We want to add a heavy-lift electric farm drone to the catalogue, for spraying contractors and farm dealers. It comes as a bare carrier: customers hang their own spray tanks, spreaders or crates from one point, on a 1-tonne bow shackle (11 mm pin, 17 mm jaw). It has to lift 100 kg and stand over a crate 450 mm square and 500 mm tall. I need 15 minutes in the air empty and at least 5 with the full load. It must run at 51.8 V, because that's what everyone's chargers are built for. Batteries get swapped between flights without tools, and nobody should lift more than 15 kg at a time. If one motor quits under full load, it should still hold itself up long enough to set down. Keep the propellers to 4,000 rpm, since the neighbours complain.

In the field it gets a 4 m square to fly from, propellers included. On the road it has to pack into 1.8 m by 1.8 m and 1 m high, still standing on its own feet. One person does that by hand, with no tools and nothing loose to drop in the mud. Ready to fly without a load it should stay under 95 kg, so four people can carry it. It lives outdoors in dust, showers and spray drift.

Figure on 120 a year. We'd like to sell it at around €19,000 with batteries, so it should cost us under €12,000 to build. You know what we are: a small metalworking shop with two people on assembly. There's money for a few small steel moulds, for pieces no longer than 550 mm.

The designer's answer:

**What the air has to carry**

1. **Load cases.** I budget 76 kg empty, so 176 kg at take-off. A metal structure may come out 10 kg heavier, so I also check 186 kg. I count on 34 kgf of lift per rotor and load the structure with 343 N each. Eight rotors give 272 kgf, which is 1.55 times 176 kg and 1.46 times 186 kg. The hook can therefore see 100 × 9.81 × 1.55 = 1,520 N.

2. **Eight rotors, not six.** With six rotors of alternating hand, losing one leaves tilt and yaw balanced only if the opposite rotor gives nothing. No correction is left in one direction. With eight, the seven survivors balance at 34, 34, 34, 34, 28, 14 and 14 kgf, or 192 kgf in all.

3. **Four forked arms, not eight straight ones.** The packs belong on the body's sides, where they lift out without opening anything. A straight arm at 22.5° would be only 83 mm off the centre line where the pack begins, and the pack reaches 131 mm. Four 45° arms clear it. Each forks 700 mm out into two branches 84° apart, with the motors 800 mm further on. This makes a nearly regular octagon with 55 mm between the tips of 1,016 mm propellers.

4. **Aluminium tubes.** Carbon tube is lighter, but we would have to buy it in at a price this product can't bear. The root tubes are 7075, 50 × 2.5 mm. Two rotors put 2 × 343 N × 1.105 m = 758 N·m on a socket's middle. Even if the tube's cross-bolt hole took all of it, the nominal stress would be about 215 MPa. The hole's edge sees two to three times that, so its fatigue life has to be worked out, and the tube thickened if it is too short. The branches are 45 × 1.5 mm.

**Packing it down by hand**

5. **Fold sideways.** From fold to lamp a branch is 783 mm long, and the arms sit 805 mm up. Folded down, it would end 22 mm off the ground and hang the motors in the mud. Sideways, one neighbour folds 102° and the other lies beside it at 82°.

6. **A threaded sleeve locks each fold.** Full thrust bends the fold with 343 N × 0.7 m = 240 N·m. A catch 45 mm from the pivot would carry 5.3 kN, and its play would show 16-fold at the motor. An M56 × 2 sleeve instead draws a 30° cone home and fits the branch seat closely at two diameters. If the sleeve took all the bending, its weakest ring between thread and barrel would see 33 MPa. It stays captive on the branch. Disc springs on friction washers hold a free branch: 4.9 kN × 2 faces × 0.3 × 6.5 mm = 19 N·m.

**Propellers, motors and copper**

7. **Separate folding blades.** A one-piece 1,016 mm propeller is beyond our moulds; a single blade is 489 mm long. It is PA6-CF30, moulded as a core and then a skin, so that no layer is thick enough to hold voids. At 4,000 rpm, 0.204 kg at a radius of 0.174 m pulls 6.2 kN. A 16 mm steel bush spreads that to 30 MPa on the nylon.

8. **Direct drive.** The motor gives 9.8 N·m lasting and 14 N·m peak. Hovering at 186 kg takes 14 × 23.25 / 34 = 9.6 N·m. I buy the stator and magnet ring, and we turn the base, cap and shaft. Two sealed 6002 bearings carry the rotor.

9. **Two packs of 42 Ah.** Together they hold 4.35 kWh. At 186 kg, 1,825 N on 6.5 m² of disc ideally needs 19.5 kW; at 64% overall efficiency that is 30.5 kW, or 590 A. One pack would last little more than half as long as two and miss the five minutes. Each weighs 13.5 kg, slides down nylon-lined rails onto a floating blade socket, and is held by a sprung plunger.

10. **Power runs on two copper bars, 28 × 3 mm.** The packs feed them from opposite ends, so a bar carries at most about 520 A at full thrust, 8 A/mm² across a plug hole. Each motor's leads run inside its arm to a 145 A controller, whose case under the motor is also its heat sink.

**The body between the arms and the hook**

11. **Two 7075 plates, 60 mm apart.** The lower is 4 mm and the upper 3 mm. An arm's moment becomes 758 / 0.0635 = 11.9 kN in each plate, or 2.4 kN on each of five close-fitting M6 bolts. Tapped nut plates underneath let an arm come out from above with the tray left on.

12. **Hook and legs.** The milled eye has a V floor that brings the shackle to the middle. Bent 25 × 3 mm tube legs leave 699 mm under the eye and 591 mm between the side braces. The cross braces sit higher, with 536 mm under them, so that a crate slides in from front or back.

13. **Plastic shells.** Canopy and tray are ASA, so satellite, radio and radar signals pass. At about 610 mm they are too long for our steel moulds, so they are vacuum formed over simple forms.

**Making the pieces**

- Centre plates, nut plates, clamp plates and busbars: laser cut. Pack holders and antenna brackets are also bent.
- Sockets, posts, forks, cases, motor plates, hubs and hanger: milled.
- Fold seats, sleeves, motor bases, bell caps, shafts and bushes: turned, some then milled.
- Arm tubes: sawn and drilled.
- Landing gear: 6061 tube, bent, notched and welded, then heat treated as one frame to regain its strength.
- Blades, lamp lenses, rubber feet and foam collars: small moulds.
- Bought: packs, controllers, motor kits, bearings, connectors, avionics, seals and screws.

**Assembly and service**

1. Bond and bolt root tubes and fixed seats into the forks in a jig that keeps the pivots upright. Add the branches, sleeves and stop pins.
2. Build up the lower plate with posts, lower socket halves, leg sockets, hanger, busbars and distribution board.
3. Lay in the arms, tie the upper halves down, close the upper plate and bolt through.
4. Fit the pack holders and bolt their links through the deck windows. Check polarity, brush a waterproof coating over the bar joints, then fit tray, latches and landing gear.
5. Level and clamp the controller cases, draw the leads in from the roots, and fit controllers, lamps and motors.
6. Fit the avionics and plug in the motors. Close the canopy, then add blades and packs.

The canopy comes off with four screws for access to the plugs and avionics.

**Check against the brief**

- 100 kg load: thrust and motor torque cover it on paper; to be tested. Hover torque is only 2% under the lasting rating at 186 kg. That is too close for an estimate: lift, torque and winding heat must be measured on a stand, and a stronger motor chosen if they fall short.
- Shackle: met; the eye is 16 mm thick for a 17 mm jaw, and opens at least 14 mm for the 11 mm pin.
- Crate: met. The pack holders stand only 400 mm apart, so they have to stay above a 450 mm square crate. They hang down to 550 mm above the ground; legs 80 mm shorter would bring them to 470 mm, 30 mm too low. The eye leaves 199 mm above a 500 mm crate for the shackle and sling. The crate slides in under a cross brace, with 36 mm to spare, and between legs that are 483 mm apart at the height of its top.
- Hard landing: to be tested. The high cross braces leave each foot 202 mm out from where its leg is held. At a yield of 240 MPa the tube takes 245 N·m there, or 1.2 kN a foot. Four feet then hold 2.6 times 186 kg, but two feet only 1.3 times, so a drop test has to prove the gear; legs that bend need heavier tube.
- Flight time: about 21 minutes empty and 6.8 loaded, using 80% of the charge; estimates to be tested.
- 51.8 V: met, 14 cells of 3.7 V.
- Packs: met, 13.5 kg each of the 15 kg allowed, and no tools.
- One motor out: missed. 192 kgf against 186 kg leaves almost nothing for gusts. Blades, motors and controllers must give more lift at 4,000 rpm; how much, and at what weight, has to be worked out, and the arms, motor plugs, pack sockets and bars checked for the higher thrust and current.
- 4,000 rpm: met once the controllers are set to stop there, which still gives full thrust; at 51.8 V the motors could turn faster. In damp glass-filled nylon, blade flutter is estimated at 4,300 rpm, a thin margin, so the blades are of stiffer, carbon-filled nylon. If that is half as stiff again in twist, flutter rises to 4,300 × √1.5 = 5,300 rpm. A first blade must be spun to prove it.
- 4 m square: met, 3.60 m.
- Packed: met, 1.60 m square and 956 mm high, inside 1.8 m and 1 m, on its feet.
- By hand, nothing loose: met as drawn. A sleeve lets go after 7.5 turns, a freed branch swings with 19 / 0.7 = 27 N at the motor, and every part stays on. Whether hand-tight sleeves stay tight in flight is to be tested; if not, they need a catch.
- Under 95 kg: 76 kg budgeted, perhaps 86 kg in aluminium; not shown until the model's pieces and leads are added up, and to be weighed. Above 90 kg, a loaded hover would exceed the motors' lasting torque.
- Dust, rain and spray: to be tested. The canopy's vents and pack notches are sealed. Foam that stopped short of the arms would leave 2 mm slits at the body's four corners, so the seam's foam runs up to the arms and on from them to the pack holders. Rubber and foam seals close the tray round the legs, the load eye and the pack holders, and fill the holders' windows round the socket terminals; the data lead is bedded in silicone there. The tray has two 6 mm drain holes, and the distribution board and bar joints have a waterproof coating. Cooling air blows through the motors, which rely on varnish and sealed bearings.
- 550 mm limit on moulded pieces: met; the longest is a 489 mm blade.
- Cost: not costed. Pieces, seven moulds and two assemblers' hours at 120 a year have to be priced against €12,000. Aluminium tube, formed shells, motor kits and one post used in eight places serve it.
- There is no stop button on the drone; the radio disarms the motors, and lifting both packs isolates them. One pack alone keeps the other's socket blades live, so both must be switched off before either is lifted. Propellers ring the packs, so a locking toggle on the radio's handset stops and locks the motors from outside the ring before anyone reaches in. The flight controller also starts locked when fresh packs go in, and frees the motors only when it sees that toggle move from locked to free. Whoever swaps the packs carries the handset, and frees the motors once clear. If the radio fails, the flight controller lands and stops by itself, and locked motors stay locked. The locking has to be proved with the blades off, and the landing in a test flight.

**Not yet fit to lift a crate near people**

The model that follows doesn't have the extra lift for a lost motor yet. That and the open sums and tests above hold up its release.

design.py (build123d, millimetres) builds the pieces and their assembly, and ends with product, the parts list, where each made piece names the folder of its shop programs. Its other words: bodies: what moves as one, the first standing still; joins: how the copies of a body hold; joints: a tree, each at 0 in the pose drawn; stops: copies that meet at the end of a range; couples: gears, screws, belts and cables; cables: drawn only; order: each copy with the way it comes from, and how far; show: about six seconds of the product at work; carries: the load of its use; yearly: how many are made in a year; spec: the ratings, loads, sizes and flows of such a product; drives: what moves each axis; tools: tool points with their payload; balances: it walks, flies, swims or balances; tolerances: datums, sizes and fits that matter, by piece. Part 1 of 3:

FILE: design.py
"""Heavy-lift agricultural octocopter: four forked arms, eight folding branches, two packs, a braced skid gear."""

import functools
import math

from build123d import *


UP = (Align.CENTER, Align.CENTER, Align.MIN)
DOWN = (Align.CENTER, Align.CENTER, Align.MAX)
PITCH = {3: 0.5, 4: 0.7, 5: 0.8, 6: 1, 8: 1.25}  # ISO metric coarse
CLEAR = {3: 3.4, 4: 4.5, 5: 5.5, 6: 6.6, 8: 9}  # ISO 273 medium
LEAD_IN = 0.5
BOND = 0.2  # play across a bonded tube joint

# Layout. The packs lie along x, the skids along y, and the nose is +y.
ARM_Z = 805
ROOT_ANGLES = (45, 135, 225, 315)
FORK_R = 700
SPREAD = 42  # of each branch from its root
BRANCH = 800  # fork to motor
ROTOR_ANGLES = (-65, 5, -45, -32, 0, 0, -25, 50)  # of the blades from x
CORNERS = ((1, 1), (-1, 1), (-1, -1), (1, -1))

ROOT_D, ROOT_WALL, ROOT_START = 50, 2.5, 120
BRANCH_D, BRANCH_WALL = 45, 1.5
TUBE_TIP = 68  # past the motor's axis
COLLAR_D, COLLAR_L, COLLAR_R, COLLAR_SQUEEZE = 60, 38, 308, 1.6  # closed-cell EPDM foam, squeezed by a third
DRAIN_D, DRAIN_X = 3, 54  # under each tube's tip and in each brace
BUSH_WALL, BUSH_LIP, BUSH_L = 1.2, 1.5, 10  # edge bushes for the leads

# Fork
FORK_W, FORK_EDGE = 58, 24
FORK_ROOT, FORK_BRANCH = 125, 70  # centre to the mouths
FORK_CROTCH, FORK_SHOULDER = 12, 40
FORK_ROOT_DEPTH, FORK_WAY, FORK_WAY_PAST = 80, 40, 8
FORK_ROOT_BOLTS, FORK_SEAT_BOLT = (65, 105), 50  # from the centre
FORK_HOLE = 5.2  # close on the M5 bolts, which clock the tube and the seats
ROOT_L = FORK_R - FORK_ROOT + FORK_ROOT_DEPTH - ROOT_START

# Fold
FOLD_AT, FOLD_ANGLE, OUTER_FOLD_ANGLE = 100, 102, 82  # neighbours fold toward each other: the inner one first, the outer one beside it
PIN_D, PIN_L, PIN_OFF, PIN_PLAY, PIN_TIGHT, PIN_SUNK = 8, 25, 11, 0.03, 0.02, 3
KNUCKLE_R, TONGUE_Z, TONGUE_PLAY, SPRUNG_LUG, TAPPED_LUG = 9, (-7, 5), 0.04, 4, 12
FRICTION_BORE, FRICTION_D, FRICTION_T = 8.2, 18, 1
SPRING_BORE, SPRING_D, SPRING_T, SPRING_RISE = 8.2, 16, 5 * 0.9, 0.1  # five nested DIN 2093 A 16, pressed down from a rise of 0.35 to 4.9 kN
LUG_LEAVES = [(TONGUE_Z[0] - FRICTION_T - TAPPED_LUG, TONGUE_Z[0] - FRICTION_T), (TONGUE_Z[1] + FRICTION_T, TONGUE_Z[1] + FRICTION_T + SPRUNG_LUG)]
TONGUE_LEAVES = [(TONGUE_Z[0], TONGUE_Z[1] - TONGUE_PLAY)]
BARREL_D, BUTT_EDGE, FOLD_GAP = 53.6, -11, 11.5
STOP_NOTCH, STOP_NOTCH_CORNER = 22, 6
FOLD_WAY, FOLD_WAY_OFF, LINER_WALL, LINER_PROUD = 18, -8, 1, 1.5
SPIGOT_D, SPIGOT_L, SPIGOT_BORE, SPIGOT_FLOOR = 46, 42, 36, -28
SEAT_BACK = FORK_BRANCH - FOLD_AT
THREAD_D, THREAD_PITCH, THREAD_TO = 56, 2, -13  # ISO 261 M56 x 2, on the fixed seat
THREAD_PLAY = 0.15  # off the seat's thread, ISO 965 class 6e: room for the sleeve's hard anodising
NECK_D, CONE_FROM, CONE_SLOPE = 49.4, 28, math.tan(math.radians(30))
TUBE_FLOOR, SEAT_END = 28, 105
SLEEVE_D, SLEEVE_END_D, SLEEVE_BORE = 62, 60, 54
SLEEVE_PLAY = 0.1  # on the moving seat's barrel and neck, before hard anodising
SLEEVE_SEAT, SLEEVE_LIP = BARREL_D + SLEEVE_PLAY, NECK_D + SLEEVE_PLAY
SLEEVE_FROM, SLEEVE_TO, SLEEVE_THREAD, SLEEVE_TAPER = -28, 40, 17, 8
RELIEF_D, RELIEF_W = 56.4, 4
SLEEVE_GROOVES, SLEEVE_GROOVE_W, SLEEVE_GROOVE_D = (-6, 24), 4, 60
O_RING_BORE, O_RING_CORD, GLAND_AT, GLAND_D, GLAND_W = 49, 2, 34, 52.6, 2.65  # squeezed by a fifth, it keeps the sleeve from working loose
SLEEVE_TRAVEL = 53
STOP_PIN_D, STOP_PIN_L, STOP_PIN_WAY = 5, 55, 5.2
STOP_PIN_AT = SLEEVE_TO + SLEEVE_TRAVEL + STOP_PIN_D / 2
BRANCH_START = FOLD_AT + TUBE_FLOOR
BRANCH_L = BRANCH + TUBE_TIP - BRANCH_START

# Motor mount, from where the motor's axis crosses the tube's; x points outward
CASE_IN, CASE_OUT, CASE_W, CASE_TOP, CASE_CORNER = -93, 60, 66, 50, 5
SADDLE_IN, OVERHANG_Z, SPLIT = -55, 23, 0.3
POCKET_IN, POCKET_OUT, POCKET_W, POCKET_Z, POCKET_CORNER = -84, 53, 57, 26, 10  # it also takes the heads of the motor screws
CASE_DRAIN_D, CASE_DRAINS = 5, [(-65, s * 24.5) for s in (-1, 1)]  # in the pocket's floor, beside the controller
CASE_GROOVES, CASE_GROOVE_W, CASE_GROOVE_DEPTH = (28, 35, 42), 3, 2  # cooling ribs
LEAD_HOLE_X, LEAD_HOLE_D, TUBE_LEAD_HOLE = 32, 22, 24
CAP_L, CAP_EAR, CAP_W, CAP_FLOOR, CAP_BOTTOM = 80, 12, 46, 28, 37
FINS, FIN_T, LOCATOR_SEAT, LOCATOR_HOLE = 6, 3, 10, 7  # the hole leaves 2.5 degrees each way to set the motor level
FIN_PITCH = (CAP_W - FIN_T) / (FINS - 1)
CLAMP_SCREWS, CLAMP_THREAD = [(x, y) for x in (-28, 28) for y in (-28, 28)], 15
PLATE_SCREWS, PLATE_THREAD = [(x, y) for x in (CASE_IN + 5.5, CASE_OUT - 5.5) for y in (-27.5, 27.5)], 9
MOTOR_PLATE_T, PHASE_R, PHASE_HOLE = 5, 43, 16
MOTOR_Z = CASE_TOP + MOTOR_PLATE_T
ESC_SIZE, ESC_X = (78, 42, 20), -43
BULLET_D, BULLET_L, PHASE_PITCH, PHASE_Z, SUPPLY_Y, SUPPLY_Z = 9, 14, 10, 5.5, 12, 14.5  # its plugs, which pass every way of the arm

# Motor
MOTOR_D, MOTOR_PCD, HUB_PCD = 112, 66, 36
BASE_T, BASE_SEAT_D, BASE_RIM, BASE_PILOT, BASE_PILOT_H, BASE_VENTS, BASE_VENT_D = 8, 80, 3.5, 40, 2, 8, 12
TOWER_D, TOWER_STEP_D, TOWER_BORE = 44, 50, 28
BEARING_BORE, BEARING_D, BEARING_W, BEARING_INNER_D = 15, 32, 9, 20.4  # 6002-2RS C3
BEARING_Z, SEAT_FLOAT = (3, 34), 0.1  # the lower bearing has its shoulder, and the spacer places the upper one
BEARING_SPACER_BORE, BEARING_SPACER_D, BEARING_SPACER_L = 15.1, 19, BEARING_Z[1] - BEARING_Z[0] - BEARING_W
TOWER_H = BEARING_Z[1] + BEARING_W
STATOR_D, STATOR_Z, STATOR_H, SLOTS, COIL_END = 102, 14, 28, 36, 4
RING_Z, RING_TOP, RING_BORE, MAGNETS, AIR_GAP = 9, 46, 107, 42, 0.6
BELL_TOP, BELL_T, BELL_RIM_BORE, BELL_SPIGOT = 52, 3.5, 103, 3
BOSS_D, BOSS_Z, BOSS_TOP, NOSE_D = 48, 45, 55, 20
BELL_VENTS, BELL_VENT_R, BELL_VENT_W, BELL_VENT_ARC = 6, 38, 16, 24
SHAFT_HEAD_D, SHAFT_HEAD_H, SHAFT_TIGHT, JOURNAL_TIGHT, SEAT_PLAY = 20, 2.5, 0.04, 0.01, 0.03  # the bearings are pressed on k5 and bonded in G7
CIRCLIP_Z, CIRCLIP_T, CIRCLIP_GROOVE, CIRCLIP_SLOT = 1.9, 1, 14.3, 1.1  # DIN 471 15 x 1

# Propeller
PROP_D, PROP_PITCH = 1016, 330
BLADE_SET = 1
BLADE_CONE = 2  # degrees of rise, at which the blade's pull takes the bending off its root
PIVOT_R, PIVOT_D, PIVOT_L, PIVOT_HOLE, PIVOT_SEAT, PIVOT_SUNK = 40, 8, 25, 8.1, 8.03, 3
HUB_L, HUB_W, HUB_T, CLAMP_T = 116, 40, 13, 5
WAVE_H, WAVE_T, WAVE_BORE, WAVE_D, THRUST_T = 0.6, 0.15, 8.2, 14, 1.6
HUB_H = HUB_T + PIVOT_L - PIVOT_SUNK - CLAMP_T
EYE_R, EYE_T, BLADE_DRAFT = 22, HUB_H - HUB_T - WAVE_H - 2 * THRUST_T, 2
EYE_Z = WAVE_H + THRUST_T  # the wave washer lies under the blade, whose lift bears on the clamp plate
EYE_BUSH_D, EYE_BORE = 16, 8.03  # a knurled steel bush, moulded in, spreads the pull of 6.2 kN
HUB_BLOCK = 2 * (PIVOT_R - EYE_R - 0.2)
BLADE_FOLD = 90
NECK_L, GATE_X = 26, 0.7 - EYE_R
LAYER = 4.4  # the thick part is moulded over a core of the same nylon, so that no layer is thick enough to hold voids
CORE_COVER, CORE_FROM, CORE_FLOOR, CORED_ROWS = 2, 4.2, 0.38, 9  # skin at the edges, least thickness that is cored, lower skin's share of it
# From the pivot: place, chord, leading edge ahead of the pivot, thickness, edge thickness, share of the full pitch angle.
# Solid sections 11 to 14 % thick, with their mass well forward and the tip swept back, keep flutter above the top speed
BLADE_ROWS = ((40, 45, 22, 12.8, 10, 0.1), (58, 50, 23, 12, 6.2, 0.45), (82, 61, 25, 10.8, 2.6, 0.85), (112, 70, 27, 10, 1, 1),
              (160, 70, 27, 8.9, 1, 1), (220, 61, 23, 7.4, 1, 1), (280, 52, 19, 6.1, 1, 1), (340, 43, 15, 4.8, 0.8, 1),
              (400, 34, 10, 3.6, 0.8, 1), (445, 26, 4, 2.6, 0.8, 1), (PROP_D / 2 - PIVOT_R, 16, -3, 1.8, 0.8, 1))

# Tip lamp, from the tube's end
LENS_D, LENS_SKIRT, LENS_H, LENS_WALL, LENS_EDGE, LENS_BORE = 50, 7, 15, 2.6, 9, 43
LAMP_BOARD_D, BOARD_T = 44.6, 1.6

DECK_GAP, LOWER_T, UPPER_T = 60, 4, 3
FLOOR_Z, DECK_Z = ARM_Z - DECK_GAP / 2, ARM_Z + DECK_GAP / 2 + UPPER_T
PLATE_QUARTER, PLATE_CORNER = ((199, 140), (218, 160), (186, 258), (148, 276), (90, 284)), 8
SOCKET_L, SOCKET_W, SOCKET_WAIST, SOCKET_END, SOCKET_SPLIT = 140, 76, 26, 34, 0.2
SOCKET_R = ROOT_START + SOCKET_L / 2
SOCKET_BOLTS = [(x, y) for x in (-56, 56) for y in (-31, 31)] + [(0, 0)]
SOCKET_HOLE = 6.2  # close on the M6 bolts, which carry the arm's moment into the plates as shear
TIE_X, TIE_Y, TIE_HOLE, TIE_SEAT_D, TIE_SEAT_DEPTH, TIE_THREAD = 44, 31, 4.2, 8, 19, 11  # M4 screws that hold each half until the deck is bolted on
TIE_THREADS, TIE_SEATS = ([(s * TIE_X, s * t * TIE_Y) for s in (-1, 1)] for t in (1, -1))
NUT_PLATE_T, NUT_PLATE_BAR = 8, 14
POST_W, POST_DEPTH, POST_SCREW, POST_SIDE, POST_THREAD = 16, 28, 21, 13, 12
SHELL_POST_X, SHELL_POST_Y, HOLDER_POST_Y = 60, 294, 115
LEG_SOCKET_R, LEG_EAR, LEG_EAR_R, LEG_WAY_D = 17.5, (8, 21), 6.5, 28
LEG_BORE, LEG_LEAD_IN, LEG_CHAMFER = 25.2, 1.5, 1  # the legs find their sockets from 2.5 off, and spring in with at most about 80 N a millimetre
PINCH_X, PINCH_Z, PINCH_W, PINCH_END, PINCH_SLIT = -22, 18, 22, -29, 2
NUT_SLOT, NUT_SLOT_DEPTH, NUT_SLOT_END = 10.4, 3, -19.5  # keeps the M6 nut from turning
LOWER_WINDOWS = [(0, -232, 90, 50), (0, 232, 90, 50), (0, 78, 60, 50)]  # x, y, length, width
UPPER_WINDOWS = [(74, 0, 100, 64), (-74, 0, 100, 64), (0, -165, 104, 100), (0, 215, 76, 44)]  # over the plugs and link bolts, the board, and the aerials' leads
WINDOW_CORNER = 10

# Load hanger
HANGER_L, HANGER_T, HANGER_H, HANGER_BAR, HANGER_EYE, HANGER_SCREW, HANGER_THREAD = 100, 16, 72, 10, 14, 38, 18
HANGER_VEE = 25  # degrees of the eye's flanks, down which a shackle slides to the middle

# Power and avionics
BAR_L, BAR_W, BAR_T, BAR_GAP = 246, 28, 3, 5
CARRIER_X, CARRIER_SIZE, CARRIER_TOP_Y, CARRIER_FOOT_Y = 62, (14, 64, 16), 22.5, 8
BAR_Z, BAR_Y = FLOOR_Z + CARRIER_SIZE[2], (BAR_GAP + BAR_W) / 2
PLUG_XS, POLE_Y, POLE_D, PLUG_SIZE = (74, 34, -34, -74, -90, -50, 50, 90), 9, 7, (13, 32, 16)  # QS8, one for each motor
LINK_XS, LINK_W, LINK_T = (112, 185), 24, 5  # its bolts in the busbar and in the pack socket
LINK_SPAN = LINK_XS[1] - LINK_XS[0]
CROSSED_W, CROSSED_T, LINK_SPACER_H = 20, 6, 10  # the pack at -x faces the other way, so its links cross, minus on spacers over plus
LINK_RISES, LINK_TOPS = (0, 0, 0, LINK_SPACER_H), (LINK_T, LINK_T, CROSSED_T, LINK_SPACER_H + CROSSED_T)
CLINCH_HOLE, CLINCH_SHANK, CLINCH_D, CLINCH_H = 8.75, (8.7, 0.9), 11, 4  # M6 self-clinching nut
TERMINAL_T, TERMINAL_OFF, TERMINAL_H = 0.8, 9, 10
FUSE_AT, FUSE_SIZE = (82, 46), (40, 14, 14)
BOARD_SIZE, BOARD_Y, BOARD_HOLES, STANDOFF_H = (110, 70), -155, [(x, y) for x in (-50, 50) for y in (-30, 30)], 15
BOARD_Z = FLOOR_Z + STANDOFF_H
SIGNAL_XS, SIGNAL_Y = (5.5, 16.5, -16.5, -5.5, -27.5, -38.5, 38.5, 27.5), 27  # sockets on the board, one for each motor
INLET, POWER_OUT, AUX_OUT, CONTROL_OUT = (-42, 8), (-42, -14), (44, -14), (0, 12)  # its other sockets
BRACKET_AT, BRACKET_T, BRACKET_W, BRACKET_H, BRACKET_FOOT, BRACKET_TOP, BRACKET_SCREWS = (85, 185), 2, 44, 36, 24, 50, ((-13, -14), (13, -14))
AERIAL_AT, AERIAL_D, AERIAL_H = (72, 215), 36, 12  # under the lower plate, where the radios see the ground through the tray

# Packs and holders, from the foot of a holder's back
HOLDER_X, HOLDER_Z, HOLDER_H, HOLDER_W, HOLDER_DEPTH, HOLDER_T = 200, 550, 336, 262, 90, 2  # 50 above a crate
HOLDER_BACK_H, HOLDER_SLOPE = 352, (25, 75)  # the back rises to the canopy's edge, and the sides fall from it
HOLDER_LIP, HOLDER_FOOT, LEDGE_W, LEDGE_FROM, LEDGE_TO = 18, 5, 28, 8, 82
PACK_DEPTH, PACK_H, PACK_PLAY = 105, 341, 1
GLIDE_SIZE, GLIDE_Z, GLIDE_BACK_Y, GLIDE_LIP_Y = (0.8, 10, 300), 25, 95, 119  # strips that leave the pack 0.2 of play
CONTACT_Z, CONTACT_SIZE, CONTACT_LEAD_IN, CHANNEL_PLAY = ARM_Z - HOLDER_Z - 4, (15, 84, 40), 3, 2.5
CONTACT_BLADE, CONTACT_BLADE_YS, BLADE_LEAD_IN = (3, 14, 16), (-30, -12, 12, 30), 1  # two blades to a pole
CONTACT_SCREW_Y, CONTACT_SCREW_Z, FLOAT_LIP, FLOAT_WASHER = 32, CONTACT_Z + 10, 1.5, (5.3, 15, 1.2)  # the socket floats 0.5 each way in rubber
POLE_T, POLE_TOP, CONTACT_WINDOW = 10, BAR_Z + BAR_T - HOLDER_Z, (63, 18)
POLE_Z, CONTACT_X = POLE_TOP - POLE_T / 2, HOLDER_T + FLOAT_LIP
LATCH_Z, LATCH_D, LATCH_PIN, LATCH_TRAVEL, LATCH_THREAD = 178, 12, 6, 6, 20
LATCH_HOLE, LATCH_RAMP = 7, (7.5, 35)  # in the pack

# Landing gear
LEG_D, LEG_WALL, LEG_BEND = 25, 3, 50
FOOT_D, FOOT_L, FOOT_Y, FOOT_EDGE = 40, 140, 450, 6
HIP, TOE = (158, 245, 752), (440, 615, FOOT_D / 2)  # where a leg's centre line turns
RAMP_Y, HUMP_Y, HUMP_Z = 355, 150, 135
BRACE_D, BRACE_WALL, CROSS_BRACE_Z, SIDE_BRACE_Z, COPE_D = 18, 2.5, 545, 372, 25  # a crate 500 tall slides in under a cross brace

# Shells, from the seam. Rows across the aircraft: x, half length, height of the canopy, depth of the tray
SHELL_ROWS = ((0, 306, 108, 55), (26, 306, 111, 55), (52, 306, 119, 55), (78, 305, 123, 55), (104, 303, 119, 55), (130, 299, 106, 55),
              (156, 293, 95, 55), (180, 284, 93, 55), (202, 272, 95, 55), (222, 256, 95, 54), (240, 235, 91, 52), (255, 210, 83, 49),
              (268, 180, 71, 43), (278, 144, 54, 34), (285, 105, 32, 21))
CANOPY_FULL, TRAY_FULL = 3.6, 5  # powers of their superelliptic sections
SHELL_WALL, SHELL_DRAFT, SHELL_SKIRT, SEAM_GAP = 2.5, 3, 10, 2
NOTCH_PLAY, NOTCH_CORNER, LEG_HOLE_D = 3, 7, 36
NOTCH_CORD = 4.5  # closed-cell EPDM cord between canopy and holder, squeezed by a third
VENT_X, VENT_Y, VENT_L, VENT_W = 140, -70, 46, 22
FILM_T, FILM_LAP = 0.4, 6  # membranes under the vents, and the camera's window
CAMERA_Z, CAMERA_HOLE = DECK_Z + 14, 20
GROMMET_HOLE, GROMMET_D, GROMMET_LIP, GROMMET_FOOT = 10, 14, 2.5, 7.5  # edge screws
SPACER_BORE, SPACER_D, SPACER_L = 5.3, 7, 12  # what an edge screw clamps, inside its grommet
GASKET_T, GASKET_W, GASKET_ROWS = 3, 5, 10  # closed-cell EPDM foam, squeezed by a third
LEG_COLLAR_SIZE, LEG_COLLAR_Z = (39, 15), 52  # foam round each leg, in the tray's hole
HANGER_SEAL_EDGE, HANGER_SEAL_T, HANGER_SEAL_GRIP = 12, 2, 0.5
TRAY_DRAIN_D, TRAY_DRAIN_X = 6, 100


# ---------------------------------------------------------------- helpers

def half_section(points, plane=Plane.XZ):
    """A closed outline to revolve."""
    with BuildSketch(plane) as outline:
        Polygon(*points, align=None)
    return outline.sketch


def along_x(points):
    """The same for (radius, x) points of a piece that is turned about X."""
    return half_section([(x, r) for r, x in points], Plane.XY)


def tapped(d, depth):
    """A blind thread down from the current locations, with its core hole three pitches deeper."""
    Cylinder(d / 2, depth, align=DOWN, mode=Mode.SUBTRACT)
    Cylinder((d - PITCH[d]) / 2, depth + 3 * PITCH[d], align=DOWN, mode=Mode.SUBTRACT)


def lead_in(d, size=LEAD_IN):
    """The chamfer at the mouth of a bore that runs down from the current locations."""
    Cone(d / 2, d / 2 + size, size, align=DOWN, mode=Mode.SUBTRACT)


def bent_path(corners, radius):
    """Straights and bends through the corners of a path."""
    at, edges = corners[0], []
    for before, corner, after in zip(corners, corners[1:], corners[2:]):
        come, go = (corner - before).normalized(), (after - corner).normalized()
        back = radius * math.tan(math.radians(come.get_angle(go) / 2))
        edges += [Edge.make_line(at, corner - come * back), Edge.make_tangent_arc(corner - come * back, come, corner + go * back)]
        at = corner + go * back
    return Wire(edges + [Edge.make_line(at, corners[-1])])


def polar(r, angle):
    return r * math.cos(math.radians(angle)), r * math.sin(math.radians(angle))


def bolt_circle(d):
    return [polar(d / 2, 45 + 90 * k) for k in range(4)]


def point(place, *xyz):
    return (place * Pos(*xyz)).position


def way(place, *xyz):
    return point(place, *xyz) - place.position


# ---------------------------------------------------------------- places

FLIP = Rot(180, 0, 0)
TO_X = Rot(0, 90, 0)
ROOTS = [Pos(0, 0, ARM_Z) * Rot(0, 0, a) for a in ROOT_ANGLES]
SOCKETS = [root * Pos(SOCKET_R, 0, 0) for root in ROOTS]
FORKS = [root * Pos(FORK_R, 0, 0) for root in ROOTS]
SIDES = (-1, 1) * 4  # of each branch at its fork: also its sense of folding and of spin
HEADINGS = [ROOT_ANGLES[i // 2] + side * SPREAD for i, side in enumerate(SIDES)]
BRANCHES = [FORKS[i // 2] * Rot(0, 0, side * SPREAD) for i, side in enumerate(SIDES)]
FOLDS = [branch * Pos(FOLD_AT, 0, 0) * Rot(90 - 90 * side, 0, 0) for branch, side in zip(BRANCHES, SIDES)]
FOLD_ANGLES = [FOLD_ANGLE if side < 0 else OUTER_FOLD_ANGLE for side in SIDES]
MOUNTS = [branch * Pos(BRANCH, 0, 0) for branch in BRANCHES]
MOTORS = [mount * Pos(0, 0, MOTOR_Z) for mount in MOUNTS]
ROTORS = [motor * Rot(0, 0, angle - heading) for motor, angle, heading in zip(MOTORS, ROTOR_ANGLES, HEADINGS)]
PIVOTS = [rotor * Rot(0, 0, a) * Pos(PIVOT_R, 0, BOSS_TOP + HUB_T) for rotor in ROTORS for a in (0, 180)]
LAMPS = [mount * Pos(TUBE_TIP, 0, 0) * TO_X for mount in MOUNTS]
HOLDERS = [Rot(0, 0, a) * Pos(HOLDER_X, 0, HOLDER_Z) for a in (0, 180)]
LATCHES = [holder * Pos(0, 0, LATCH_Z) * Rot(0, -90, 0) for holder in HOLDERS]
SHELL_POSTS = [Pos(sx * SHELL_POST_X, sy * SHELL_POST_Y, ARM_Z) * Rot(0, 0, 90 * sy) for sx, sy in CORNERS]
HOLDER_POSTS = [Pos(sx * HOLDER_X, sy * HOLDER_POST_Y, ARM_Z) * Rot(0, 0, 90 - 90 * sx) for sx, sy in CORNERS]
LEG_SOCKETS = [Pos(sx * HIP[0], sy * HIP[1], ARM_Z) * Rot(0, 0, a - 90 * sx * sy) for (sx, sy), a in zip(CORNERS, ROOT_ANGLES)]
PINCHES = [socket * Pos(PINCH_X, 0, PINCH_Z) * Rot(-90 * sx * sy, 0, 0) for socket, (sx, sy) in zip(LEG_SOCKETS, CORNERS)]
ROOT_BOLTS = [point(socket, x, y, 0) for socket in SOCKETS for x, y in SOCKET_BOLTS]
TIE_SCREWS = [point(socket, x, y, 0) for socket in SOCKETS for x, y in TIE_THREADS]
FRAME_SCREWS = [point(post, -POST_SCREW, 0, 0) for post in SHELL_POSTS + HOLDER_POSTS]
FRAME_SCREWS += [point(socket, LEG_EAR[0], s * LEG_EAR[1], 0) for socket in LEG_SOCKETS for s in (-1, 1)]
FORK_BOLTS = [place for k, fork in enumerate(FORKS) for place in
              [fork * Pos(-x, 0, 0) for x in FORK_ROOT_BOLTS] + [branch * Pos(FORK_SEAT_BOLT, 0, 0) for branch in BRANCHES[2 * k:2 * k + 2]]]
EDGE_SCREWS = [post * Pos(0, 0, s * POST_SIDE) * TO_X for s in (1, -1) for post in SHELL_POSTS]
BAR_PADS = [Pos(sx * LINK_XS[0], pole * BAR_Y, BAR_Z + BAR_T) for sx in (1, -1) for pole in (1, -1)]  # plus, then minus, for each pack
POLE_PADS = [holder * Pos(LINK_XS[1] - HOLDER_X, pole * BAR_Y, POLE_TOP) for holder in HOLDERS for pole in (1, -1)]
LINKS = [Pos(0, 0, rise) * Location(Plane(bar.position, pole.position - bar.position)) for bar, pole, rise in zip(BAR_PADS, POLE_PADS, LINK_RISES)]
POLE_BOLTS = [pad * Pos(0, 0, top) for pad, top in zip(POLE_PADS, LINK_TOPS)]
TERMINALS = [pad * Pos(0, 0, top) * Rot(0, 0, math.copysign(90, pad.position.Y)) for pad, top in zip(BAR_PADS, LINK_TOPS)]
BAR_BOLTS = [terminal * Pos(0, 0, TERMINAL_T) for terminal in TERMINALS]
CONTACT_SCREWS = [holder * Pos(CONTACT_X, s * CONTACT_SCREW_Y, CONTACT_SCREW_Z) * Rot(0, -90, 0) for holder in HOLDERS for s in (-1, 1)]
BRACKETS = [Rot(0, 0, a) * Pos(*BRACKET_AT, DECK_Z) for a in (0, 180)]
BRACKET_BOLTS = [point(bracket, x, y, 0) for bracket in BRACKETS for x, y in BRACKET_SCREWS]
PLUGS = [Pos(x, 0, BAR_Z + BAR_T) for x in PLUG_XS]


# ---------------------------------------------------------------- centre frame

def plate_outline():
    right = [(x, -y) for x, y in PLATE_QUARTER[::-1]] + list(PLATE_QUARTER)
    with BuildSketch() as outline:
        Polygon(*right, *[(-x, -y) for x, y in right], align=None)
        fillet(outline.vertices(), PLATE_CORNER)
    return outline.sketch


def centre_plate(thickness, windows, holes):
    holes = holes + [(p.X, p.Y, SOCKET_HOLE) for p in ROOT_BOLTS] + [(p.X, p.Y, CLEAR[5]) for p in FRAME_SCREWS]
    with BuildPart() as plate:
        with BuildSketch():
            add(plate_outline())
            for x, y, length, width in windows:
                with Locations((x, y)):
                    RectangleRounded(length, width, WINDOW_CORNER, mode=Mode.SUBTRACT)
            for x, y, d in holes:
                with Locations((x, y)):
                    Circle(d / 2, mode=Mode.SUBTRACT)
        extrude(amount=thickness)
    return plate.part


def make_lower_plate():
    holes = [(sx * HIP[0], sy * HIP[1], LEG_WAY_D) for sx, sy in CORNERS]
    holes += [(sx * CARRIER_X, sy * CARRIER_FOOT_Y, CLEAR[4]) for sx, sy in CORNERS]
    holes += [(s * HANGER_SCREW, 0, CLEAR[8]) for s in (-1, 1)] + [(p.X, p.Y, TIE_HOLE) for p in TIE_SCREWS]
    holes += [(x, BOARD_Y + y, CLEAR[3]) for x, y in BOARD_HOLES]
    return centre_plate(LOWER_T, LOWER_WINDOWS, holes)


def make_upper_plate():
    return centre_plate(UPPER_T, UPPER_WINDOWS, [(p.X, p.Y, CLEAR[4]) for p in BRACKET_BOLTS])


def root_socket_outline():
    with BuildSketch() as outline:
        Rectangle(SOCKET_L, SOCKET_WAIST)
        with GridLocations(SOCKET_L - SOCKET_END, 0, 2, 1):
            Rectangle(SOCKET_END, SOCKET_W)
        fillet([v for v in outline.vertices() if abs(v.Y) > SOCKET_WAIST / 2 + 1], 1.5)
        fillet([v for v in outline.vertices() if abs(v.Y) < SOCKET_WAIST / 2 + 0.1], 7.4)
    return outline.sketch


def make_root_socket():
    """One half of the split socket that grips a root tube between the plates."""
    with BuildPart() as half:
        extrude(Plane.XY.offset(-DECK_GAP / 2) * root_socket_outline(), DECK_GAP / 2 - SOCKET_SPLIT)
        Cylinder(ROOT_D / 2, SOCKET_L, rotation=(0, 90, 0), mode=Mode.SUBTRACT)
        with Locations(*SOCKET_BOLTS):
            Hole(SOCKET_HOLE / 2)
        with Locations(*[Pos(x, y, -DECK_GAP / 2) * FLIP for x, y in TIE_SEATS]):
            CounterBoreHole(TIE_HOLE / 2, TIE_SEAT_D / 2, TIE_SEAT_DEPTH)
        with Locations(*[Pos(x, y, 0) * end for x, y in TIE_THREADS for end in (Pos(0, 0, -SOCKET_SPLIT), Pos(0, 0, -DECK_GAP / 2) * FLIP)]):
            tapped(4, TIE_THREAD)
    return half.part


def nut_plate_outline():
    x, y = max(SOCKET_BOLTS)
    with BuildSketch() as outline:
        Rectangle(2 * x, NUT_PLATE_BAR)
        with GridLocations(2 * x, 0, 2, 1):
            Rectangle(NUT_PLATE_BAR, 2 * y + NUT_PLATE_BAR)
        with Locations(*[(math.copysign((x + TIE_X) / 2, ear_x), ear_y) for ear_x, ear_y in TIE_THREADS]):
            Rectangle(x - TIE_X + NUT_PLATE_BAR, NUT_PLATE_BAR)
        fillet(outline.vertices(), 5)
    return outline.sketch


def make_nut_plate():
    """Takes the five bolts of a root socket, so that an arm is freed from above with the tray left on."""
    with BuildPart() as plate:
        extrude(nut_plate_outline(), -NUT_PLATE_T)
        with Locations(*SOCKET_BOLTS):
            Hole(6 / 2)  # M6
        with Locations(*TIE_THREADS):
            Hole(TIE_HOLE / 2)
    return plate.part


def post_outline():
    with BuildSketch() as outline:
        RectangleRounded(POST_DEPTH, POST_W, 1, align=(Align.MAX, Align.CENTER))
    return outline.sketch


def make_post():
    """Spaces the plates, and takes the screws of a shell or a pack holder in its face."""
    with BuildPart() as post:
        extrude(post_outline(), DECK_GAP / 2, both=True)
        with Locations(*[turn * Pos(-POST_SCREW, 0, DECK_GAP / 2) for turn in (Location(), FLIP)]):
            tapped(5, POST_THREAD)
        with Locations(*[Pos(0, 0, s * POST_SIDE) * TO_X for s in (-1, 1)]):
            tapped(5, POST_THREAD)
    return post.part


def leg_socket_outline():
    with BuildSketch() as outline:
        Circle(LEG_SOCKET_R)
        with Locations((LEG_EAR[0], 0)):
            SlotCenterToCenter(2 * LEG_EAR[1], 2 * LEG_EAR_R, rotation=90)
        Rectangle(-PINCH_END, PINCH_W, align=(Align.MAX, Align.CENTER))
        offset(amount=7.5)
        offset(amount=-7.5)
    return outline.sketch


def make_leg_socket():
    with BuildPart() as socket:
        extrude(leg_socket_outline(), DECK_GAP / 2, both=True)
        Hole(LEG_BORE / 2)
        with Locations(FLIP * Pos(0, 0, DECK_GAP / 2)):
            lead_in(LEG_BORE, LEG_LEAD_IN)
        Box(-PINCH_END, PINCH_SLIT, DECK_GAP, align=(Align.MAX, Align.CENTER, Align.CENTER), mode=Mode.SUBTRACT)
        with Locations(Pos(PINCH_X, 0, PINCH_Z) * Rot(90, 0, 0)):
            Hole(CLEAR[6] / 2)
        for side in (-1, 1):
            with BuildSketch(Plane.XZ.offset(side * PINCH_W / 2)):
                with Locations((PINCH_END, PINCH_Z)):
                    SlotCenterToCenter(2 * (NUT_SLOT_END - PINCH_END), NUT_SLOT)
            extrude(amount=NUT_SLOT_DEPTH, both=True, mode=Mode.SUBTRACT)
        with Locations(*[turn * Pos(LEG_EAR[0], s * LEG_EAR[1], DECK_GAP / 2) for turn in (Location(), FLIP) for s in (-1, 1)]):
            tapped(5, POST_THREAD)
    return socket.part


def hanger_outline():
    half, low = (HANGER_L - HANGER_EYE) / 2 - HANGER_BAR, HANGER_BAR + HANGER_EYE / 2 - HANGER_H
    high = low + half * math.tan(math.radians(HANGER_VEE))
    with BuildSketch() as eye:
        Polygon((0, low), (half, high), (-half, high), align=None)
        offset(amount=HANGER_EYE / 2)
    with BuildSketch() as outline:
        Rectangle(HANGER_L, HANGER_H, align=(Align.CENTER, Align.MAX))
        fillet(outline.vertices().group_by(Axis.Y)[0], HANGER_BAR)
        add(eye.sketch, mode=Mode.SUBTRACT)  # solid above the eye, where the tray's seal grips it
    return outline.sketch


def make_load_hanger():
    with BuildPart() as hanger:
        extrude(Plane.XZ * hanger_outline(), HANGER_T / 2, both=True)
        with GridLocations(2 * HANGER_SCREW, 0, 2, 1):
            tapped(8, HANGER_THREAD)
    return hanger.part


# ---------------------------------------------------------------- shells

def shell_arch(x, length, height, power):
    """A superelliptic arch across the shell, from a skirt that is trimmed off, leaning in by the draft."""
    arch = []
    for k in range(25):
        c, s = polar(1, 7.5 * k)
        r = (abs(c) ** power + abs(s) ** power) ** (-1 / power)
        rise = (height + SHELL_SKIRT) * r * s
        arch.append(Vector(x, (length - rise * math.tan(math.radians(SHELL_DRAFT))) * r * c, rise - SHELL_SKIRT))
    return arch


def within(arches, i, k, wall):
    """The point one wall under point k of arch i; the end arches stay flat, and the feet stay level."""
    last, p = len(arches) - 1, arches[i][k]
    along, across = arches[min(i + 1, last)][k] - arches[max(i - 1, 0)][k], arches[i][min(k + 1, 24)] - arches[i][max(k - 1, 0)]
    x, y, z = p + along.cross(across).normalized() * wall
    return Vector(x if 0 < i < last else p.X - math.copysign(wall, p.X), y, z if 0 < k < 24 else -SHELL_SKIRT - 1)


@functools.cache
def shell_body(tray, wall=0):
    """The solid that a shell encloses, dome up; with a wall, the room inside it."""
    rows = [(x, length, depth if tray else height) for x, length, height, depth in SHELL_ROWS]
    arches = [shell_arch(*row, TRAY_FULL if tray else CANOPY_FULL) for row in [(-x, length, height) for x, length, height in rows[:0:-1]] + rows]
    if wall:
        arches = [[within(arches, i, k, wall) for k in range(25)] for i in range(len(arches))]
    return Solid.make_loft([Wire([Edge.make_spline(arch, parameters=list(range(25))), Edge.make_line(arch[-1], arch[0])]) for arch in arches])


def pack_notches():
    with BuildSketch() as notches:
        with PolarLocations(HOLDER_X - NOTCH_PLAY, 2):
            RectangleRounded(2 * PACK_DEPTH, HOLDER_W + 2 * NOTCH_PLAY, NOTCH_CORNER, align=(Align.MIN, Align.CENTER))
    return notches.sketch


def canopy_vents():
    with BuildSketch() as vents:
        with Locations((-VENT_X, VENT_Y), (VENT_X, VENT_Y)):
            SlotOverall(VENT_L, VENT_W)
    return vents.sketch


def tray_openings():
    with BuildSketch() as openings:
        RectangleRounded(HANGER_L + 8, HANGER_T + 8, NOTCH_CORNER)
        with GridLocations(2 * HIP[0], 2 * HIP[1], 2, 2):
            Circle(LEG_HOLE_D / 2)
        with GridLocations(2 * TRAY_DRAIN_X, 0, 2, 1):
            Circle(TRAY_DRAIN_D / 2)
    return openings.sketch


def shell(tray, openings):
    with BuildPart() as skin:
        add(shell_body(tray))
        add(shell_body(tray, SHELL_WALL), mode=Mode.SUBTRACT)
        split(bisect_by=Plane.XY.offset(SEAM_GAP / 2))
        extrude(pack_notches(), 200, mode=Mode.SUBTRACT)
        extrude(openings, 200, mode=Mode.SUBTRACT)
        with Locations(*[Rot(0, 0, a) * Pos(COLLAR_R - COLLAR_L, 0, 0) * TO_X for a in ROOT_ANGLES]):
            Cylinder(COLLAR_D / 2 - COLLAR_SQUEEZE, 3 * COLLAR_L, align=UP, mode=Mode.SUBTRACT)
        with Locations(*[Pos(0, 0, -ARM_Z) * screw for screw in EDGE_SCREWS[:4]]):
            Cylinder(GROMMET_HOLE / 2, 30, align=UP, mode=Mode.SUBTRACT)
    return skin.part


def make_canopy():
    with BuildPart() as canopy:
        add(shell(False, canopy_vents()))
        with Locations(Pos(0, SHELL_POST_Y, CAMERA_Z - ARM_Z) * Rot(90, 0, 0)):
            Cylinder(CAMERA_HOLE / 2, 50, mode=Mode.SUBTRACT)
    return canopy.part


def make_tray():
    return shell(True, tray_openings())


def on_canopy(wall, start, outward, tray=False):
    """Where a line from inside meets the canopy, or the tray, so far under its outer face."""
    return max((p for p, _ in shell_body(tray, wall).find_intersection_points(Axis(start, outward))), key=Vector(outward).dot)


def film(plane, length, width):
    """A patch that is stuck inside the canopy, over the opening that the plane faces."""
    steps = [k / 6 - 0.5 for k in range(7)]
    grid = [[on_canopy(SHELL_WALL, plane.from_local_coords((u * (length + 2 * FILM_LAP), v * (width + 2 * FILM_LAP))), plane.z_dir) for v in steps] for u in steps]
    with BuildPart() as patch:
        extrude(Face.make_surface_from_array_of_points(grid, tol=0.005), FILM_T, dir=-plane.z_dir)
    return patch.part


def vent_membrane(side):
    return film(Plane((side * VENT_X, VENT_Y, 0)), VENT_L, VENT_W)


def make_left_vent_membrane():
    return vent_membrane(-1)


def make_right_vent_membrane():
    return vent_membrane(1)


def make_camera_window():
    return film(Plane((0, 0, CAMERA_Z - ARM_Z), (1, 0, 0), (0, 1, 0)), CAMERA_HOLE, CAMERA_HOLE)


def holder_cord(tray, over, down):
    """A cord along a shell's edge, in the middle of the gap round a holder."""
    wall, back, side = SHELL_WALL / 2, HOLDER_X - NOTCH_PLAY / 2, (HOLDER_W + NOTCH_PLAY) / 2
    half = [on_canopy(wall, (back + x, part * side, 0), (0, 0, 1), tray) for x, part in over]
    half += [on_canopy(wall, (0, side, z), (1, 0, 0), tray) for z in down]
    path = bent_path([Vector(p.X, -p.Y, p.Z) for p in half[::-1]] + half, NOTCH_CORNER - NOTCH_PLAY / 2)
    with BuildPart() as seal:
        with BuildSketch(Plane(path @ 0, z_dir=path % 0)):
            Circle(NOTCH_CORD / 2)
        sweep(path=path)
    return seal.part


def make_notch_seal():
    return holder_cord(False, ((0, 0.5), (0, 1), (28, 1), (50, 1)), (64, 45, 24, SEAM_GAP))


def make_tray_seal():
    return holder_cord(True, ((0, 1), (28, 1), (50, 1)), (40, 24, SEAM_GAP / 2))


def gasket_outline(rim, dx, dy):
    """A strip along the rim, up to the collars of the arms and the sides of the holders; dx, dy: from its outer edge to its inner one."""
    with BuildSketch() as outline:
        with BuildLine():
            outer = Spline(*rim)
            inner = Spline(*[(x + dx, y + dy) for x, y in rim])
            Line(outer @ 0, inner @ 0)
            Line(outer @ 1, inner @ 1)
        make_face()
        with PolarLocations(COLLAR_R, 4, ROOT_ANGLES[0]):
            Rectangle(2 * COLLAR_L, COLLAR_D - COLLAR_SQUEEZE, mode=Mode.SUBTRACT)
        Rectangle(3 * HOLDER_X, HOLDER_W, mode=Mode.SUBTRACT)
    return outline.sketch


def make_seam_gasket():
    rim = [(x, length) for x, length, *_ in SHELL_ROWS[:GASKET_ROWS]]
    with BuildPart() as gasket:
        extrude(gasket_outline([(-x, y) for x, y in rim[:0:-1]] + rim, 0, -GASKET_W), GASKET_T, dir=(0, 0, 1))
    return gasket.part


def make_corner_gasket():
    """Carries the seam's foam on from an arm to a pack holder."""
    rim = [(x, length) for x, length, *_ in SHELL_ROWS[GASKET_ROWS - 1:]]
    with BuildPart() as gasket:
        extrude(gasket_outline(rim, -GASKET_W, 0), GASKET_T, dir=(0, 0, 1))
    return gasket.part


def make_hanger_seal():
    """A rubber sheet on the tray's floor, whose slot grips the load hanger."""
    with BuildPart() as seal:
        with BuildSketch():
            RectangleRounded(HANGER_L + 2 * HANGER_SEAL_EDGE, HANGER_T + 2 * HANGER_SEAL_EDGE, NOTCH_CORNER)
            Rectangle(HANGER_L - 2 * HANGER_SEAL_GRIP, HANGER_T - 2 * HANGER_SEAL_GRIP, mode=Mode.SUBTRACT)
        extrude(amount=HANGER_SEAL_T)
    return seal.part


def make_arm_collar():
    with BuildPart() as collar:
        Cylinder(COLLAR_D / 2, COLLAR_L, align=UP)
        fillet(collar.edges().filter_by(GeomType.CIRCLE), 3)
        Hole((ROOT_D + BOND / 2) / 2)
    return collar.part


# ---------------------------------------------------------------- arms

ROOT_HOLES = [(SOCKET_R - ROOT_START, SOCKET_HOLE)] + [(FORK_R - x - ROOT_START, FORK_HOLE) for x in FORK_ROOT_BOLTS]
TUBE_MOTOR_X = BRANCH - BRANCH_START


def make_root_tube():
    with BuildPart() as tube:
        with BuildSketch(Plane.YZ):
            Circle(ROOT_D / 2)
            Circle(ROOT_D / 2 - ROOT_WALL, mode=Mode.SUBTRACT)
        extrude(amount=ROOT_L)
        for x, d in ROOT_HOLES:
            with Locations((x, 0, 0)):
                Hole(d / 2)
    return tube.part


def make_branch_tube():
    with BuildPart() as tube:
        with BuildSketch(Plane.YZ):
            Circle(BRANCH_D / 2)
            Circle(BRANCH_D / 2 - BRANCH_WALL, mode=Mode.SUBTRACT)
        extrude(amount=BRANCH_L)
        with Locations((STOP_PIN_AT - TUBE_FLOOR, 0, 0)):
            Hole(STOP_PIN_WAY / 2)
        with Locations((TUBE_MOTOR_X + LEAD_HOLE_X, 0, 0)):
            Cylinder(TUBE_LEAD_HOLE / 2, BRANCH_D, align=UP, mode=Mode.SUBTRACT)  # leads, up to the controller
        with Locations((TUBE_MOTOR_X, 0, 0)):
            Cylinder(LOCATOR_HOLE / 2, BRANCH_D, align=DOWN, mode=Mode.SUBTRACT)  # takes the tip of the M5 locating screw
        with Locations((TUBE_MOTOR_X + DRAIN_X, 0, 0)):
            Cylinder(DRAIN_D / 2, BRANCH_D, align=DOWN, mode=Mode.SUBTRACT)
    return tube.part


def fork_outline():
    with BuildSketch() as outline:
        Rectangle(FORK_ROOT, FORK_W, align=(Align.MAX, Align.CENTER))
        with Locations(Rot(0, 0, SPREAD), Rot(0, 0, -SPREAD)):
            Rectangle(FORK_BRANCH, FORK_W, align=(Align.MIN, Align.CENTER))
        corners = [v for v in outline.vertices() if math.hypot(v.X, v.Y) < FORK_W]
        fillet([v for v in corners if v.X < 0], FORK_SHOULDER)
        fillet([v for v in outline.vertices() if abs(v.Y) < 0.1], FORK_CROTCH)
    return outline.sketch


FORK_MOUTHS = [Rot(0, 0, 180) * Pos(FORK_ROOT, 0, 0) * TO_X] + [Rot(0, 0, s * SPREAD) * Pos(FORK_BRANCH, 0, 0) * TO_X for s in (-1, 1)]
FORK_HOLES = [(-x, 0) for x in FORK_ROOT_BOLTS] + [polar(FORK_SEAT_BOLT, s * SPREAD) for s in (-1, 1)]


def make_fork():
    with BuildPart() as fork:
        extrude(fork_outline(), FORK_W / 2, both=True)
        rims = fork.edges().filter_by(Plane.XY)
        fillet([e for e in rims if abs(e.length - FORK_W) > 0.01], FORK_EDGE)
        with Locations(FORK_MOUTHS[0]):
            Cylinder((ROOT_D + BOND) / 2, FORK_ROOT_DEPTH, align=DOWN, mode=Mode.SUBTRACT)
            Cylinder(FORK_WAY / 2, FORK_ROOT + FORK_WAY_PAST, align=DOWN, mode=Mode.SUBTRACT)
            lead_in(ROOT_D + BOND)
        with Locations(*FORK_MOUTHS[1:]):
            Cylinder(SPIGOT_D / 2, SPIGOT_L + 0.5, align=DOWN, mode=Mode.SUBTRACT)
            Cylinder(SPIGOT_BORE / 2, FORK_BRANCH, align=DOWN, mode=Mode.SUBTRACT)
            lead_in(SPIGOT_D)
        with Locations(*FORK_HOLES):
            Hole(FORK_HOLE / 2)
    return fork.part


def cone_x(d):
    """Where the cone that the sleeve pulls on has a diameter."""
    return CONE_FROM + (BARREL_D - d) / 2 / CONE_SLOPE


SPIGOT_R, SPIGOT_END, THREAD_CHAMFER = (SPIGOT_D - BOND / 2) / 2, SEAT_BACK - SPIGOT_L, (THREAD_D - BARREL_D) / 2
FIXED_SEAT_OUTSIDE = [(SPIGOT_R - LEAD_IN, SPIGOT_END), (SPIGOT_R, SPIGOT_END + LEAD_IN), (SPIGOT_R, SEAT_BACK), (THREAD_D / 2, SEAT_BACK),
                      (THREAD_D / 2, THREAD_TO - THREAD_CHAMFER), (BARREL_D / 2, THREAD_TO), (BARREL_D / 2, KNUCKLE_R)]
FIXED_SEAT_INSIDE = [(SPIGOT_BORE / 2 + LEAD_IN, SPIGOT_END), (SPIGOT_BORE / 2, SPIGOT_END + LEAD_IN), (SPIGOT_BORE / 2, SPIGOT_FLOOR)]
MOVING_SEAT_OUTSIDE = [(NECK_D / 2 - LEAD_IN, SEAT_END), (NECK_D / 2, SEAT_END - O_RING_CORD), (NECK_D / 2, cone_x(NECK_D)), (BARREL_D / 2, CONE_FROM), (BARREL_D / 2, -KNUCKLE_R)]
TUBE_SEAT_R = (BRANCH_D + BOND) / 2
MOVING_SEAT_INSIDE = [(TUBE_SEAT_R + LEAD_IN, SEAT_END), (TUBE_SEAT_R, SEAT_END - LEAD_IN), (TUBE_SEAT_R, TUBE_FLOOR)]
PIN_HEAD_Z = LUG_LEAVES[1][1] + SPRING_T + SPRING_RISE
LINER_L = TUBE_FLOOR - FOLD_GAP + 2 * LINER_PROUD


def knuckle_waste(toward, leaves):
    """What is cut from a seat's end to leave its butt face and its leaves (from z, to z), which point along toward."""
    with BuildPart() as waste:
        with Locations(Rot(0, 0, 0) if toward > 0 else Rot(0, 180, 0)):
            Box(2 * KNUCKLE_R, 2 * BARREL_D, 2 * BARREL_D, align=(Align.MIN, Align.CENTER, Align.CENTER))
            with Locations((0, BUTT_EDGE, 0)):
                Box(FOLD_GAP, BARREL_D, 2 * BARREL_D, align=(Align.MAX, Align.MIN, Align.CENTER))
        for low, high in leaves:
            with Locations((0, PIN_OFF, low)):
                Cylinder(KNUCKLE_R, high - low, align=UP, mode=Mode.SUBTRACT)
                Box(FOLD_GAP, 2 * KNUCKLE_R, high - low, align=(Align.MAX if toward > 0 else Align.MIN, Align.CENTER, Align.MIN), mode=Mode.SUBTRACT)
        with Locations((0, FOLD_WAY_OFF, 0)):
            Cylinder(FOLD_WAY / 2, 2 * TUBE_FLOOR + 2, rotation=(0, 90, 0))  # the leads' way
    return waste.part


def make_fixed_seat():
    """The pivot screw draws its thin lug down on the friction washers."""
    with BuildPart() as seat:
        revolve(along_x(FIXED_SEAT_OUTSIDE + [(0, KNUCKLE_R), (0, SPIGOT_FLOOR)] + FIXED_SEAT_INSIDE[::-1]), Axis.X)
        add(knuckle_waste(1, LUG_LEAVES), mode=Mode.SUBTRACT)
        with Locations((0, PIN_OFF, LUG_LEAVES[0][1] - PIN_SUNK)):
            Hole(6 / 2)  # M6
            Cylinder((PIN_D + PIN_PLAY) / 2, PIN_L, align=UP, mode=Mode.SUBTRACT)
        with Locations((FORK_SEAT_BOLT - FOLD_AT, 0, 0)):
            Hole(FORK_HOLE / 2)
    return seat.part


def stop_notch(angle):
    """The room for the fixed seat's shoulder, whose face it meets at the end of the fold."""
    with BuildSketch() as notch:
        with Locations(Pos(0, PIN_OFF) * Rot(0, 0, -angle) * Pos(-FOLD_GAP, 0)):
            RectangleRounded(STOP_NOTCH, STOP_NOTCH, STOP_NOTCH_CORNER, align=(Align.MAX, Align.MIN))
    return notch.sketch


def moving_seat_for(angle):
    with BuildPart() as seat:
        revolve(along_x(MOVING_SEAT_OUTSIDE + [(0, -KNUCKLE_R), (0, TUBE_FLOOR)] + MOVING_SEAT_INSIDE[::-1]), Axis.X)
        add(knuckle_waste(-1, TONGUE_LEAVES), mode=Mode.SUBTRACT)
        extrude(stop_notch(angle), BARREL_D, both=True, mode=Mode.SUBTRACT)
        with Locations((0, PIN_OFF, 0)):
            Hole((PIN_D + PIN_PLAY) / 2)
        with Locations((STOP_PIN_AT, 0, 0)):
            Hole((STOP_PIN_D - PIN_TIGHT) / 2)
    return seat.part


def make_moving_seat():
    return moving_seat_for(FOLD_ANGLE)


def make_outer_moving_seat():
    return moving_seat_for(OUTER_FOLD_ANGLE)


RELIEF_AT = SLEEVE_FROM + SLEEVE_THREAD
SLEEVE_OUTSIDE = [(SLEEVE_END_D / 2, SLEEVE_FROM), (SLEEVE_D / 2, SLEEVE_FROM + SLEEVE_TAPER), (SLEEVE_D / 2, SLEEVE_TO - SLEEVE_TAPER), (SLEEVE_END_D / 2, SLEEVE_TO)]

SLEEVE_INSIDE = [(THREAD_D / 2, SLEEVE_FROM), (THREAD_D / 2, RELIEF_AT), (SLEEVE_BORE / 2, RELIEF_AT), (SLEEVE_BORE / 2, 0), (SLEEVE_SEAT / 2, LEAD_IN),
                 (SLEEVE_SEAT / 2, cone_x(SLEEVE_SEAT)), (SLEEVE_LIP / 2, cone_x(SLEEVE_LIP)), (SLEEVE_LIP / 2, SLEEVE_TO)]


def band(inner_d, outer_d, x, width):
    return along_x([(inner_d / 2, x), (outer_d / 2, x), (outer_d / 2, x + width), (inner_d / 2, x + width)])


def make_lock_sleeve():
    """A union nut: it screws onto the fixed seat, holds the moving seat by barrel and neck, and its cone draws it against the butt face and the pin."""
    with BuildPart() as sleeve:
        revolve(along_x(SLEEVE_OUTSIDE + SLEEVE_INSIDE[::-1]), Axis.X)
        for x in SLEEVE_GROOVES:  # a knurled grip lies between them
            revolve(band(SLEEVE_GROOVE_D, 2 * SLEEVE_D, x, SLEEVE_GROOVE_W), Axis.X, mode=Mode.SUBTRACT)
        revolve(band(NECK_D, RELIEF_D, RELIEF_AT, RELIEF_W), Axis.X, mode=Mode.SUBTRACT)
        revolve(band(NECK_D, GLAND_D, GLAND_AT, GLAND_W), Axis.X, mode=Mode.SUBTRACT)
    return sleeve.part


# ---------------------------------------------------------------- motor mounts and lamps

def case_outline():
    with BuildSketch() as outline:
        with Locations(((CASE_IN + CASE_OUT) / 2, 0)):
            RectangleRounded(CASE_OUT - CASE_IN, CASE_W, CASE_CORNER)
    return outline.sketch


def pocket_outline():
    with BuildSketch() as outline:
        with Locations(((POCKET_IN + POCKET_OUT) / 2, 0)):
            RectangleRounded(POCKET_OUT - POCKET_IN, POCKET_W, POCKET_CORNER)
    return outline.sketch


def make_controller_case():
    """Sits on the tube's end, holds the speed controller and is its heat sink."""
    with BuildPart() as case:
        extrude(Plane.XY.offset(SPLIT) * case_outline(), CASE_TOP - SPLIT)
        with Locations((SADDLE_IN, 0, 0)):
            Box(CASE_W, CASE_W, OVERHANG_Z, align=(Align.MAX, Align.CENTER, Align.MIN), mode=Mode.SUBTRACT)
        Cylinder(BRANCH_D / 2, -2 * CASE_IN, rotation=(0, 90, 0), mode=Mode.SUBTRACT)
        extrude(Plane.XY.offset(POCKET_Z) * pocket_outline(), CASE_TOP, mode=Mode.SUBTRACT)
        with Locations(*[(0, s * CASE_W / 2, z) for s in (-1, 1) for z in CASE_GROOVES]):
            Box(-2 * CASE_IN, 2 * CASE_GROOVE_DEPTH, CASE_GROOVE_W, align=UP, mode=Mode.SUBTRACT)
        with Locations((LEAD_HOLE_X, 0, 0)):
            Hole(LEAD_HOLE_D / 2)
        with Locations(*CASE_DRAINS):
            Hole(CASE_DRAIN_D / 2)
        with Locations(*[Pos(x, y, SPLIT) * FLIP for x, y in CLAMP_SCREWS]):
            tapped(5, CLAMP_THREAD)
        with Locations(*[(x, y, CASE_TOP) for x, y in PLATE_SCREWS]):
            tapped(4, PLATE_THREAD)
    return case.part


def cap_outline():
    with BuildSketch() as outline:
        RectangleRounded(CAP_L, CASE_W, CASE_CORNER)
    return outline.sketch


def make_clamp_cap():
    with BuildPart() as cap:
        extrude(Plane.XY.offset(-CAP_EAR) * cap_outline(), CAP_EAR - SPLIT)
        with Locations((0, 0, -CAP_EAR)):
            Box(CAP_L, CAP_W, CAP_BOTTOM - CAP_EAR, align=DOWN)
        Cylinder(BRANCH_D / 2, CAP_L, rotation=(0, 90, 0), mode=Mode.SUBTRACT)
        with Locations((0, 0, -CAP_FLOOR)):
            with GridLocations(0, FIN_PITCH, 1, FINS - 1):
                Box(CAP_L, FIN_PITCH - FIN_T, CAP_BOTTOM, align=DOWN, mode=Mode.SUBTRACT)
            Cylinder(LOCATOR_SEAT / 2, CAP_BOTTOM, align=DOWN, mode=Mode.SUBTRACT)
        Hole(5 / 2)  # M5, the locating screw
        with Locations(*CLAMP_SCREWS):
            Hole(CLEAR[5] / 2)
    return cap.part


def make_motor_plate():
    """Lid of the controller case; its recess centres the motor and covers the circlip."""
    with BuildPart() as plate:
        extrude(case_outline(), -MOTOR_PLATE_T)
        Cylinder(BASE_PILOT / 2, BASE_PILOT_H + 0.5, align=DOWN, mode=Mode.SUBTRACT)
        with Locations(*bolt_circle(MOTOR_PCD)):
            Hole(CLEAR[5] / 2)
        with Locations(*PLATE_SCREWS):
            Hole(CLEAR[4] / 2)
        with Locations((PHASE_R, 0)):
            Hole(PHASE_HOLE / 2)
    return plate.part


def make_lamp_lens():
    lean = math.tan(math.radians(1.5))
    with BuildPart() as lens:
        with Locations((0, 0, -LENS_SKIRT)):
            Cone(LENS_D / 2, LENS_D / 2 - (LENS_SKIRT + LENS_H) * lean, LENS_SKIRT + LENS_H, align=UP)
        fillet(lens.edges().group_by(Axis.Z)[-1], LENS_EDGE)
        add(lens_room(), mode=Mode.SUBTRACT)
    return lens.part


def lens_room():
    """A skirt for the tube's end, a shoulder that holds the board on it, and the room for the diodes."""
    skirt, depth = (BRANCH_D + BOND) / 2, LENS_H - LENS_WALL - BOARD_T
    with BuildPart() as room:
        with Locations((0, 0, BOARD_T)):
            Cone(LENS_BORE / 2, LENS_BORE / 2 - 0.2, depth, align=UP)
        fillet(room.edges().group_by(Axis.Z)[-1], LENS_EDGE - LENS_WALL - 1)
        with Locations((0, 0, -LENS_SKIRT)):
            Cone(skirt + 0.05, skirt - 0.05, LENS_SKIRT + BOARD_T, align=UP)
    return room.part


def make_lamp_board():
    with BuildPart() as board:
        Cylinder(LAMP_BOARD_D / 2, BOARD_T, align=UP)
    return board.part


# ---------------------------------------------------------------- motors

TOWER_R, PILOT_R, SEAT_R = (TOWER_D - 0.05) / 2, (BASE_PILOT - 0.1) / 2, (BEARING_D + SEAT_PLAY) / 2
BASE_TOP_SIDE = [(TOWER_R - LEAD_IN, TOWER_H), (TOWER_R, TOWER_H - LEAD_IN), (TOWER_R, STATOR_Z), (TOWER_STEP_D / 2, STATOR_Z), (TOWER_STEP_D / 2, BASE_T), (MOTOR_D / 2, BASE_T)]
BASE_UNDERSIDE = [(PILOT_R - LEAD_IN, -BASE_PILOT_H), (PILOT_R, LEAD_IN - BASE_PILOT_H), (PILOT_R, 0), (BASE_SEAT_D / 2, 0), (MOTOR_D / 2, BASE_T - BASE_RIM)]
BASE_UPPER_SEAT = [(SEAT_R + LEAD_IN, TOWER_H), (SEAT_R, TOWER_H - LEAD_IN), (SEAT_R, BEARING_Z[1] - SEAT_FLOAT), (TOWER_BORE / 2, BEARING_Z[1] - SEAT_FLOAT)]
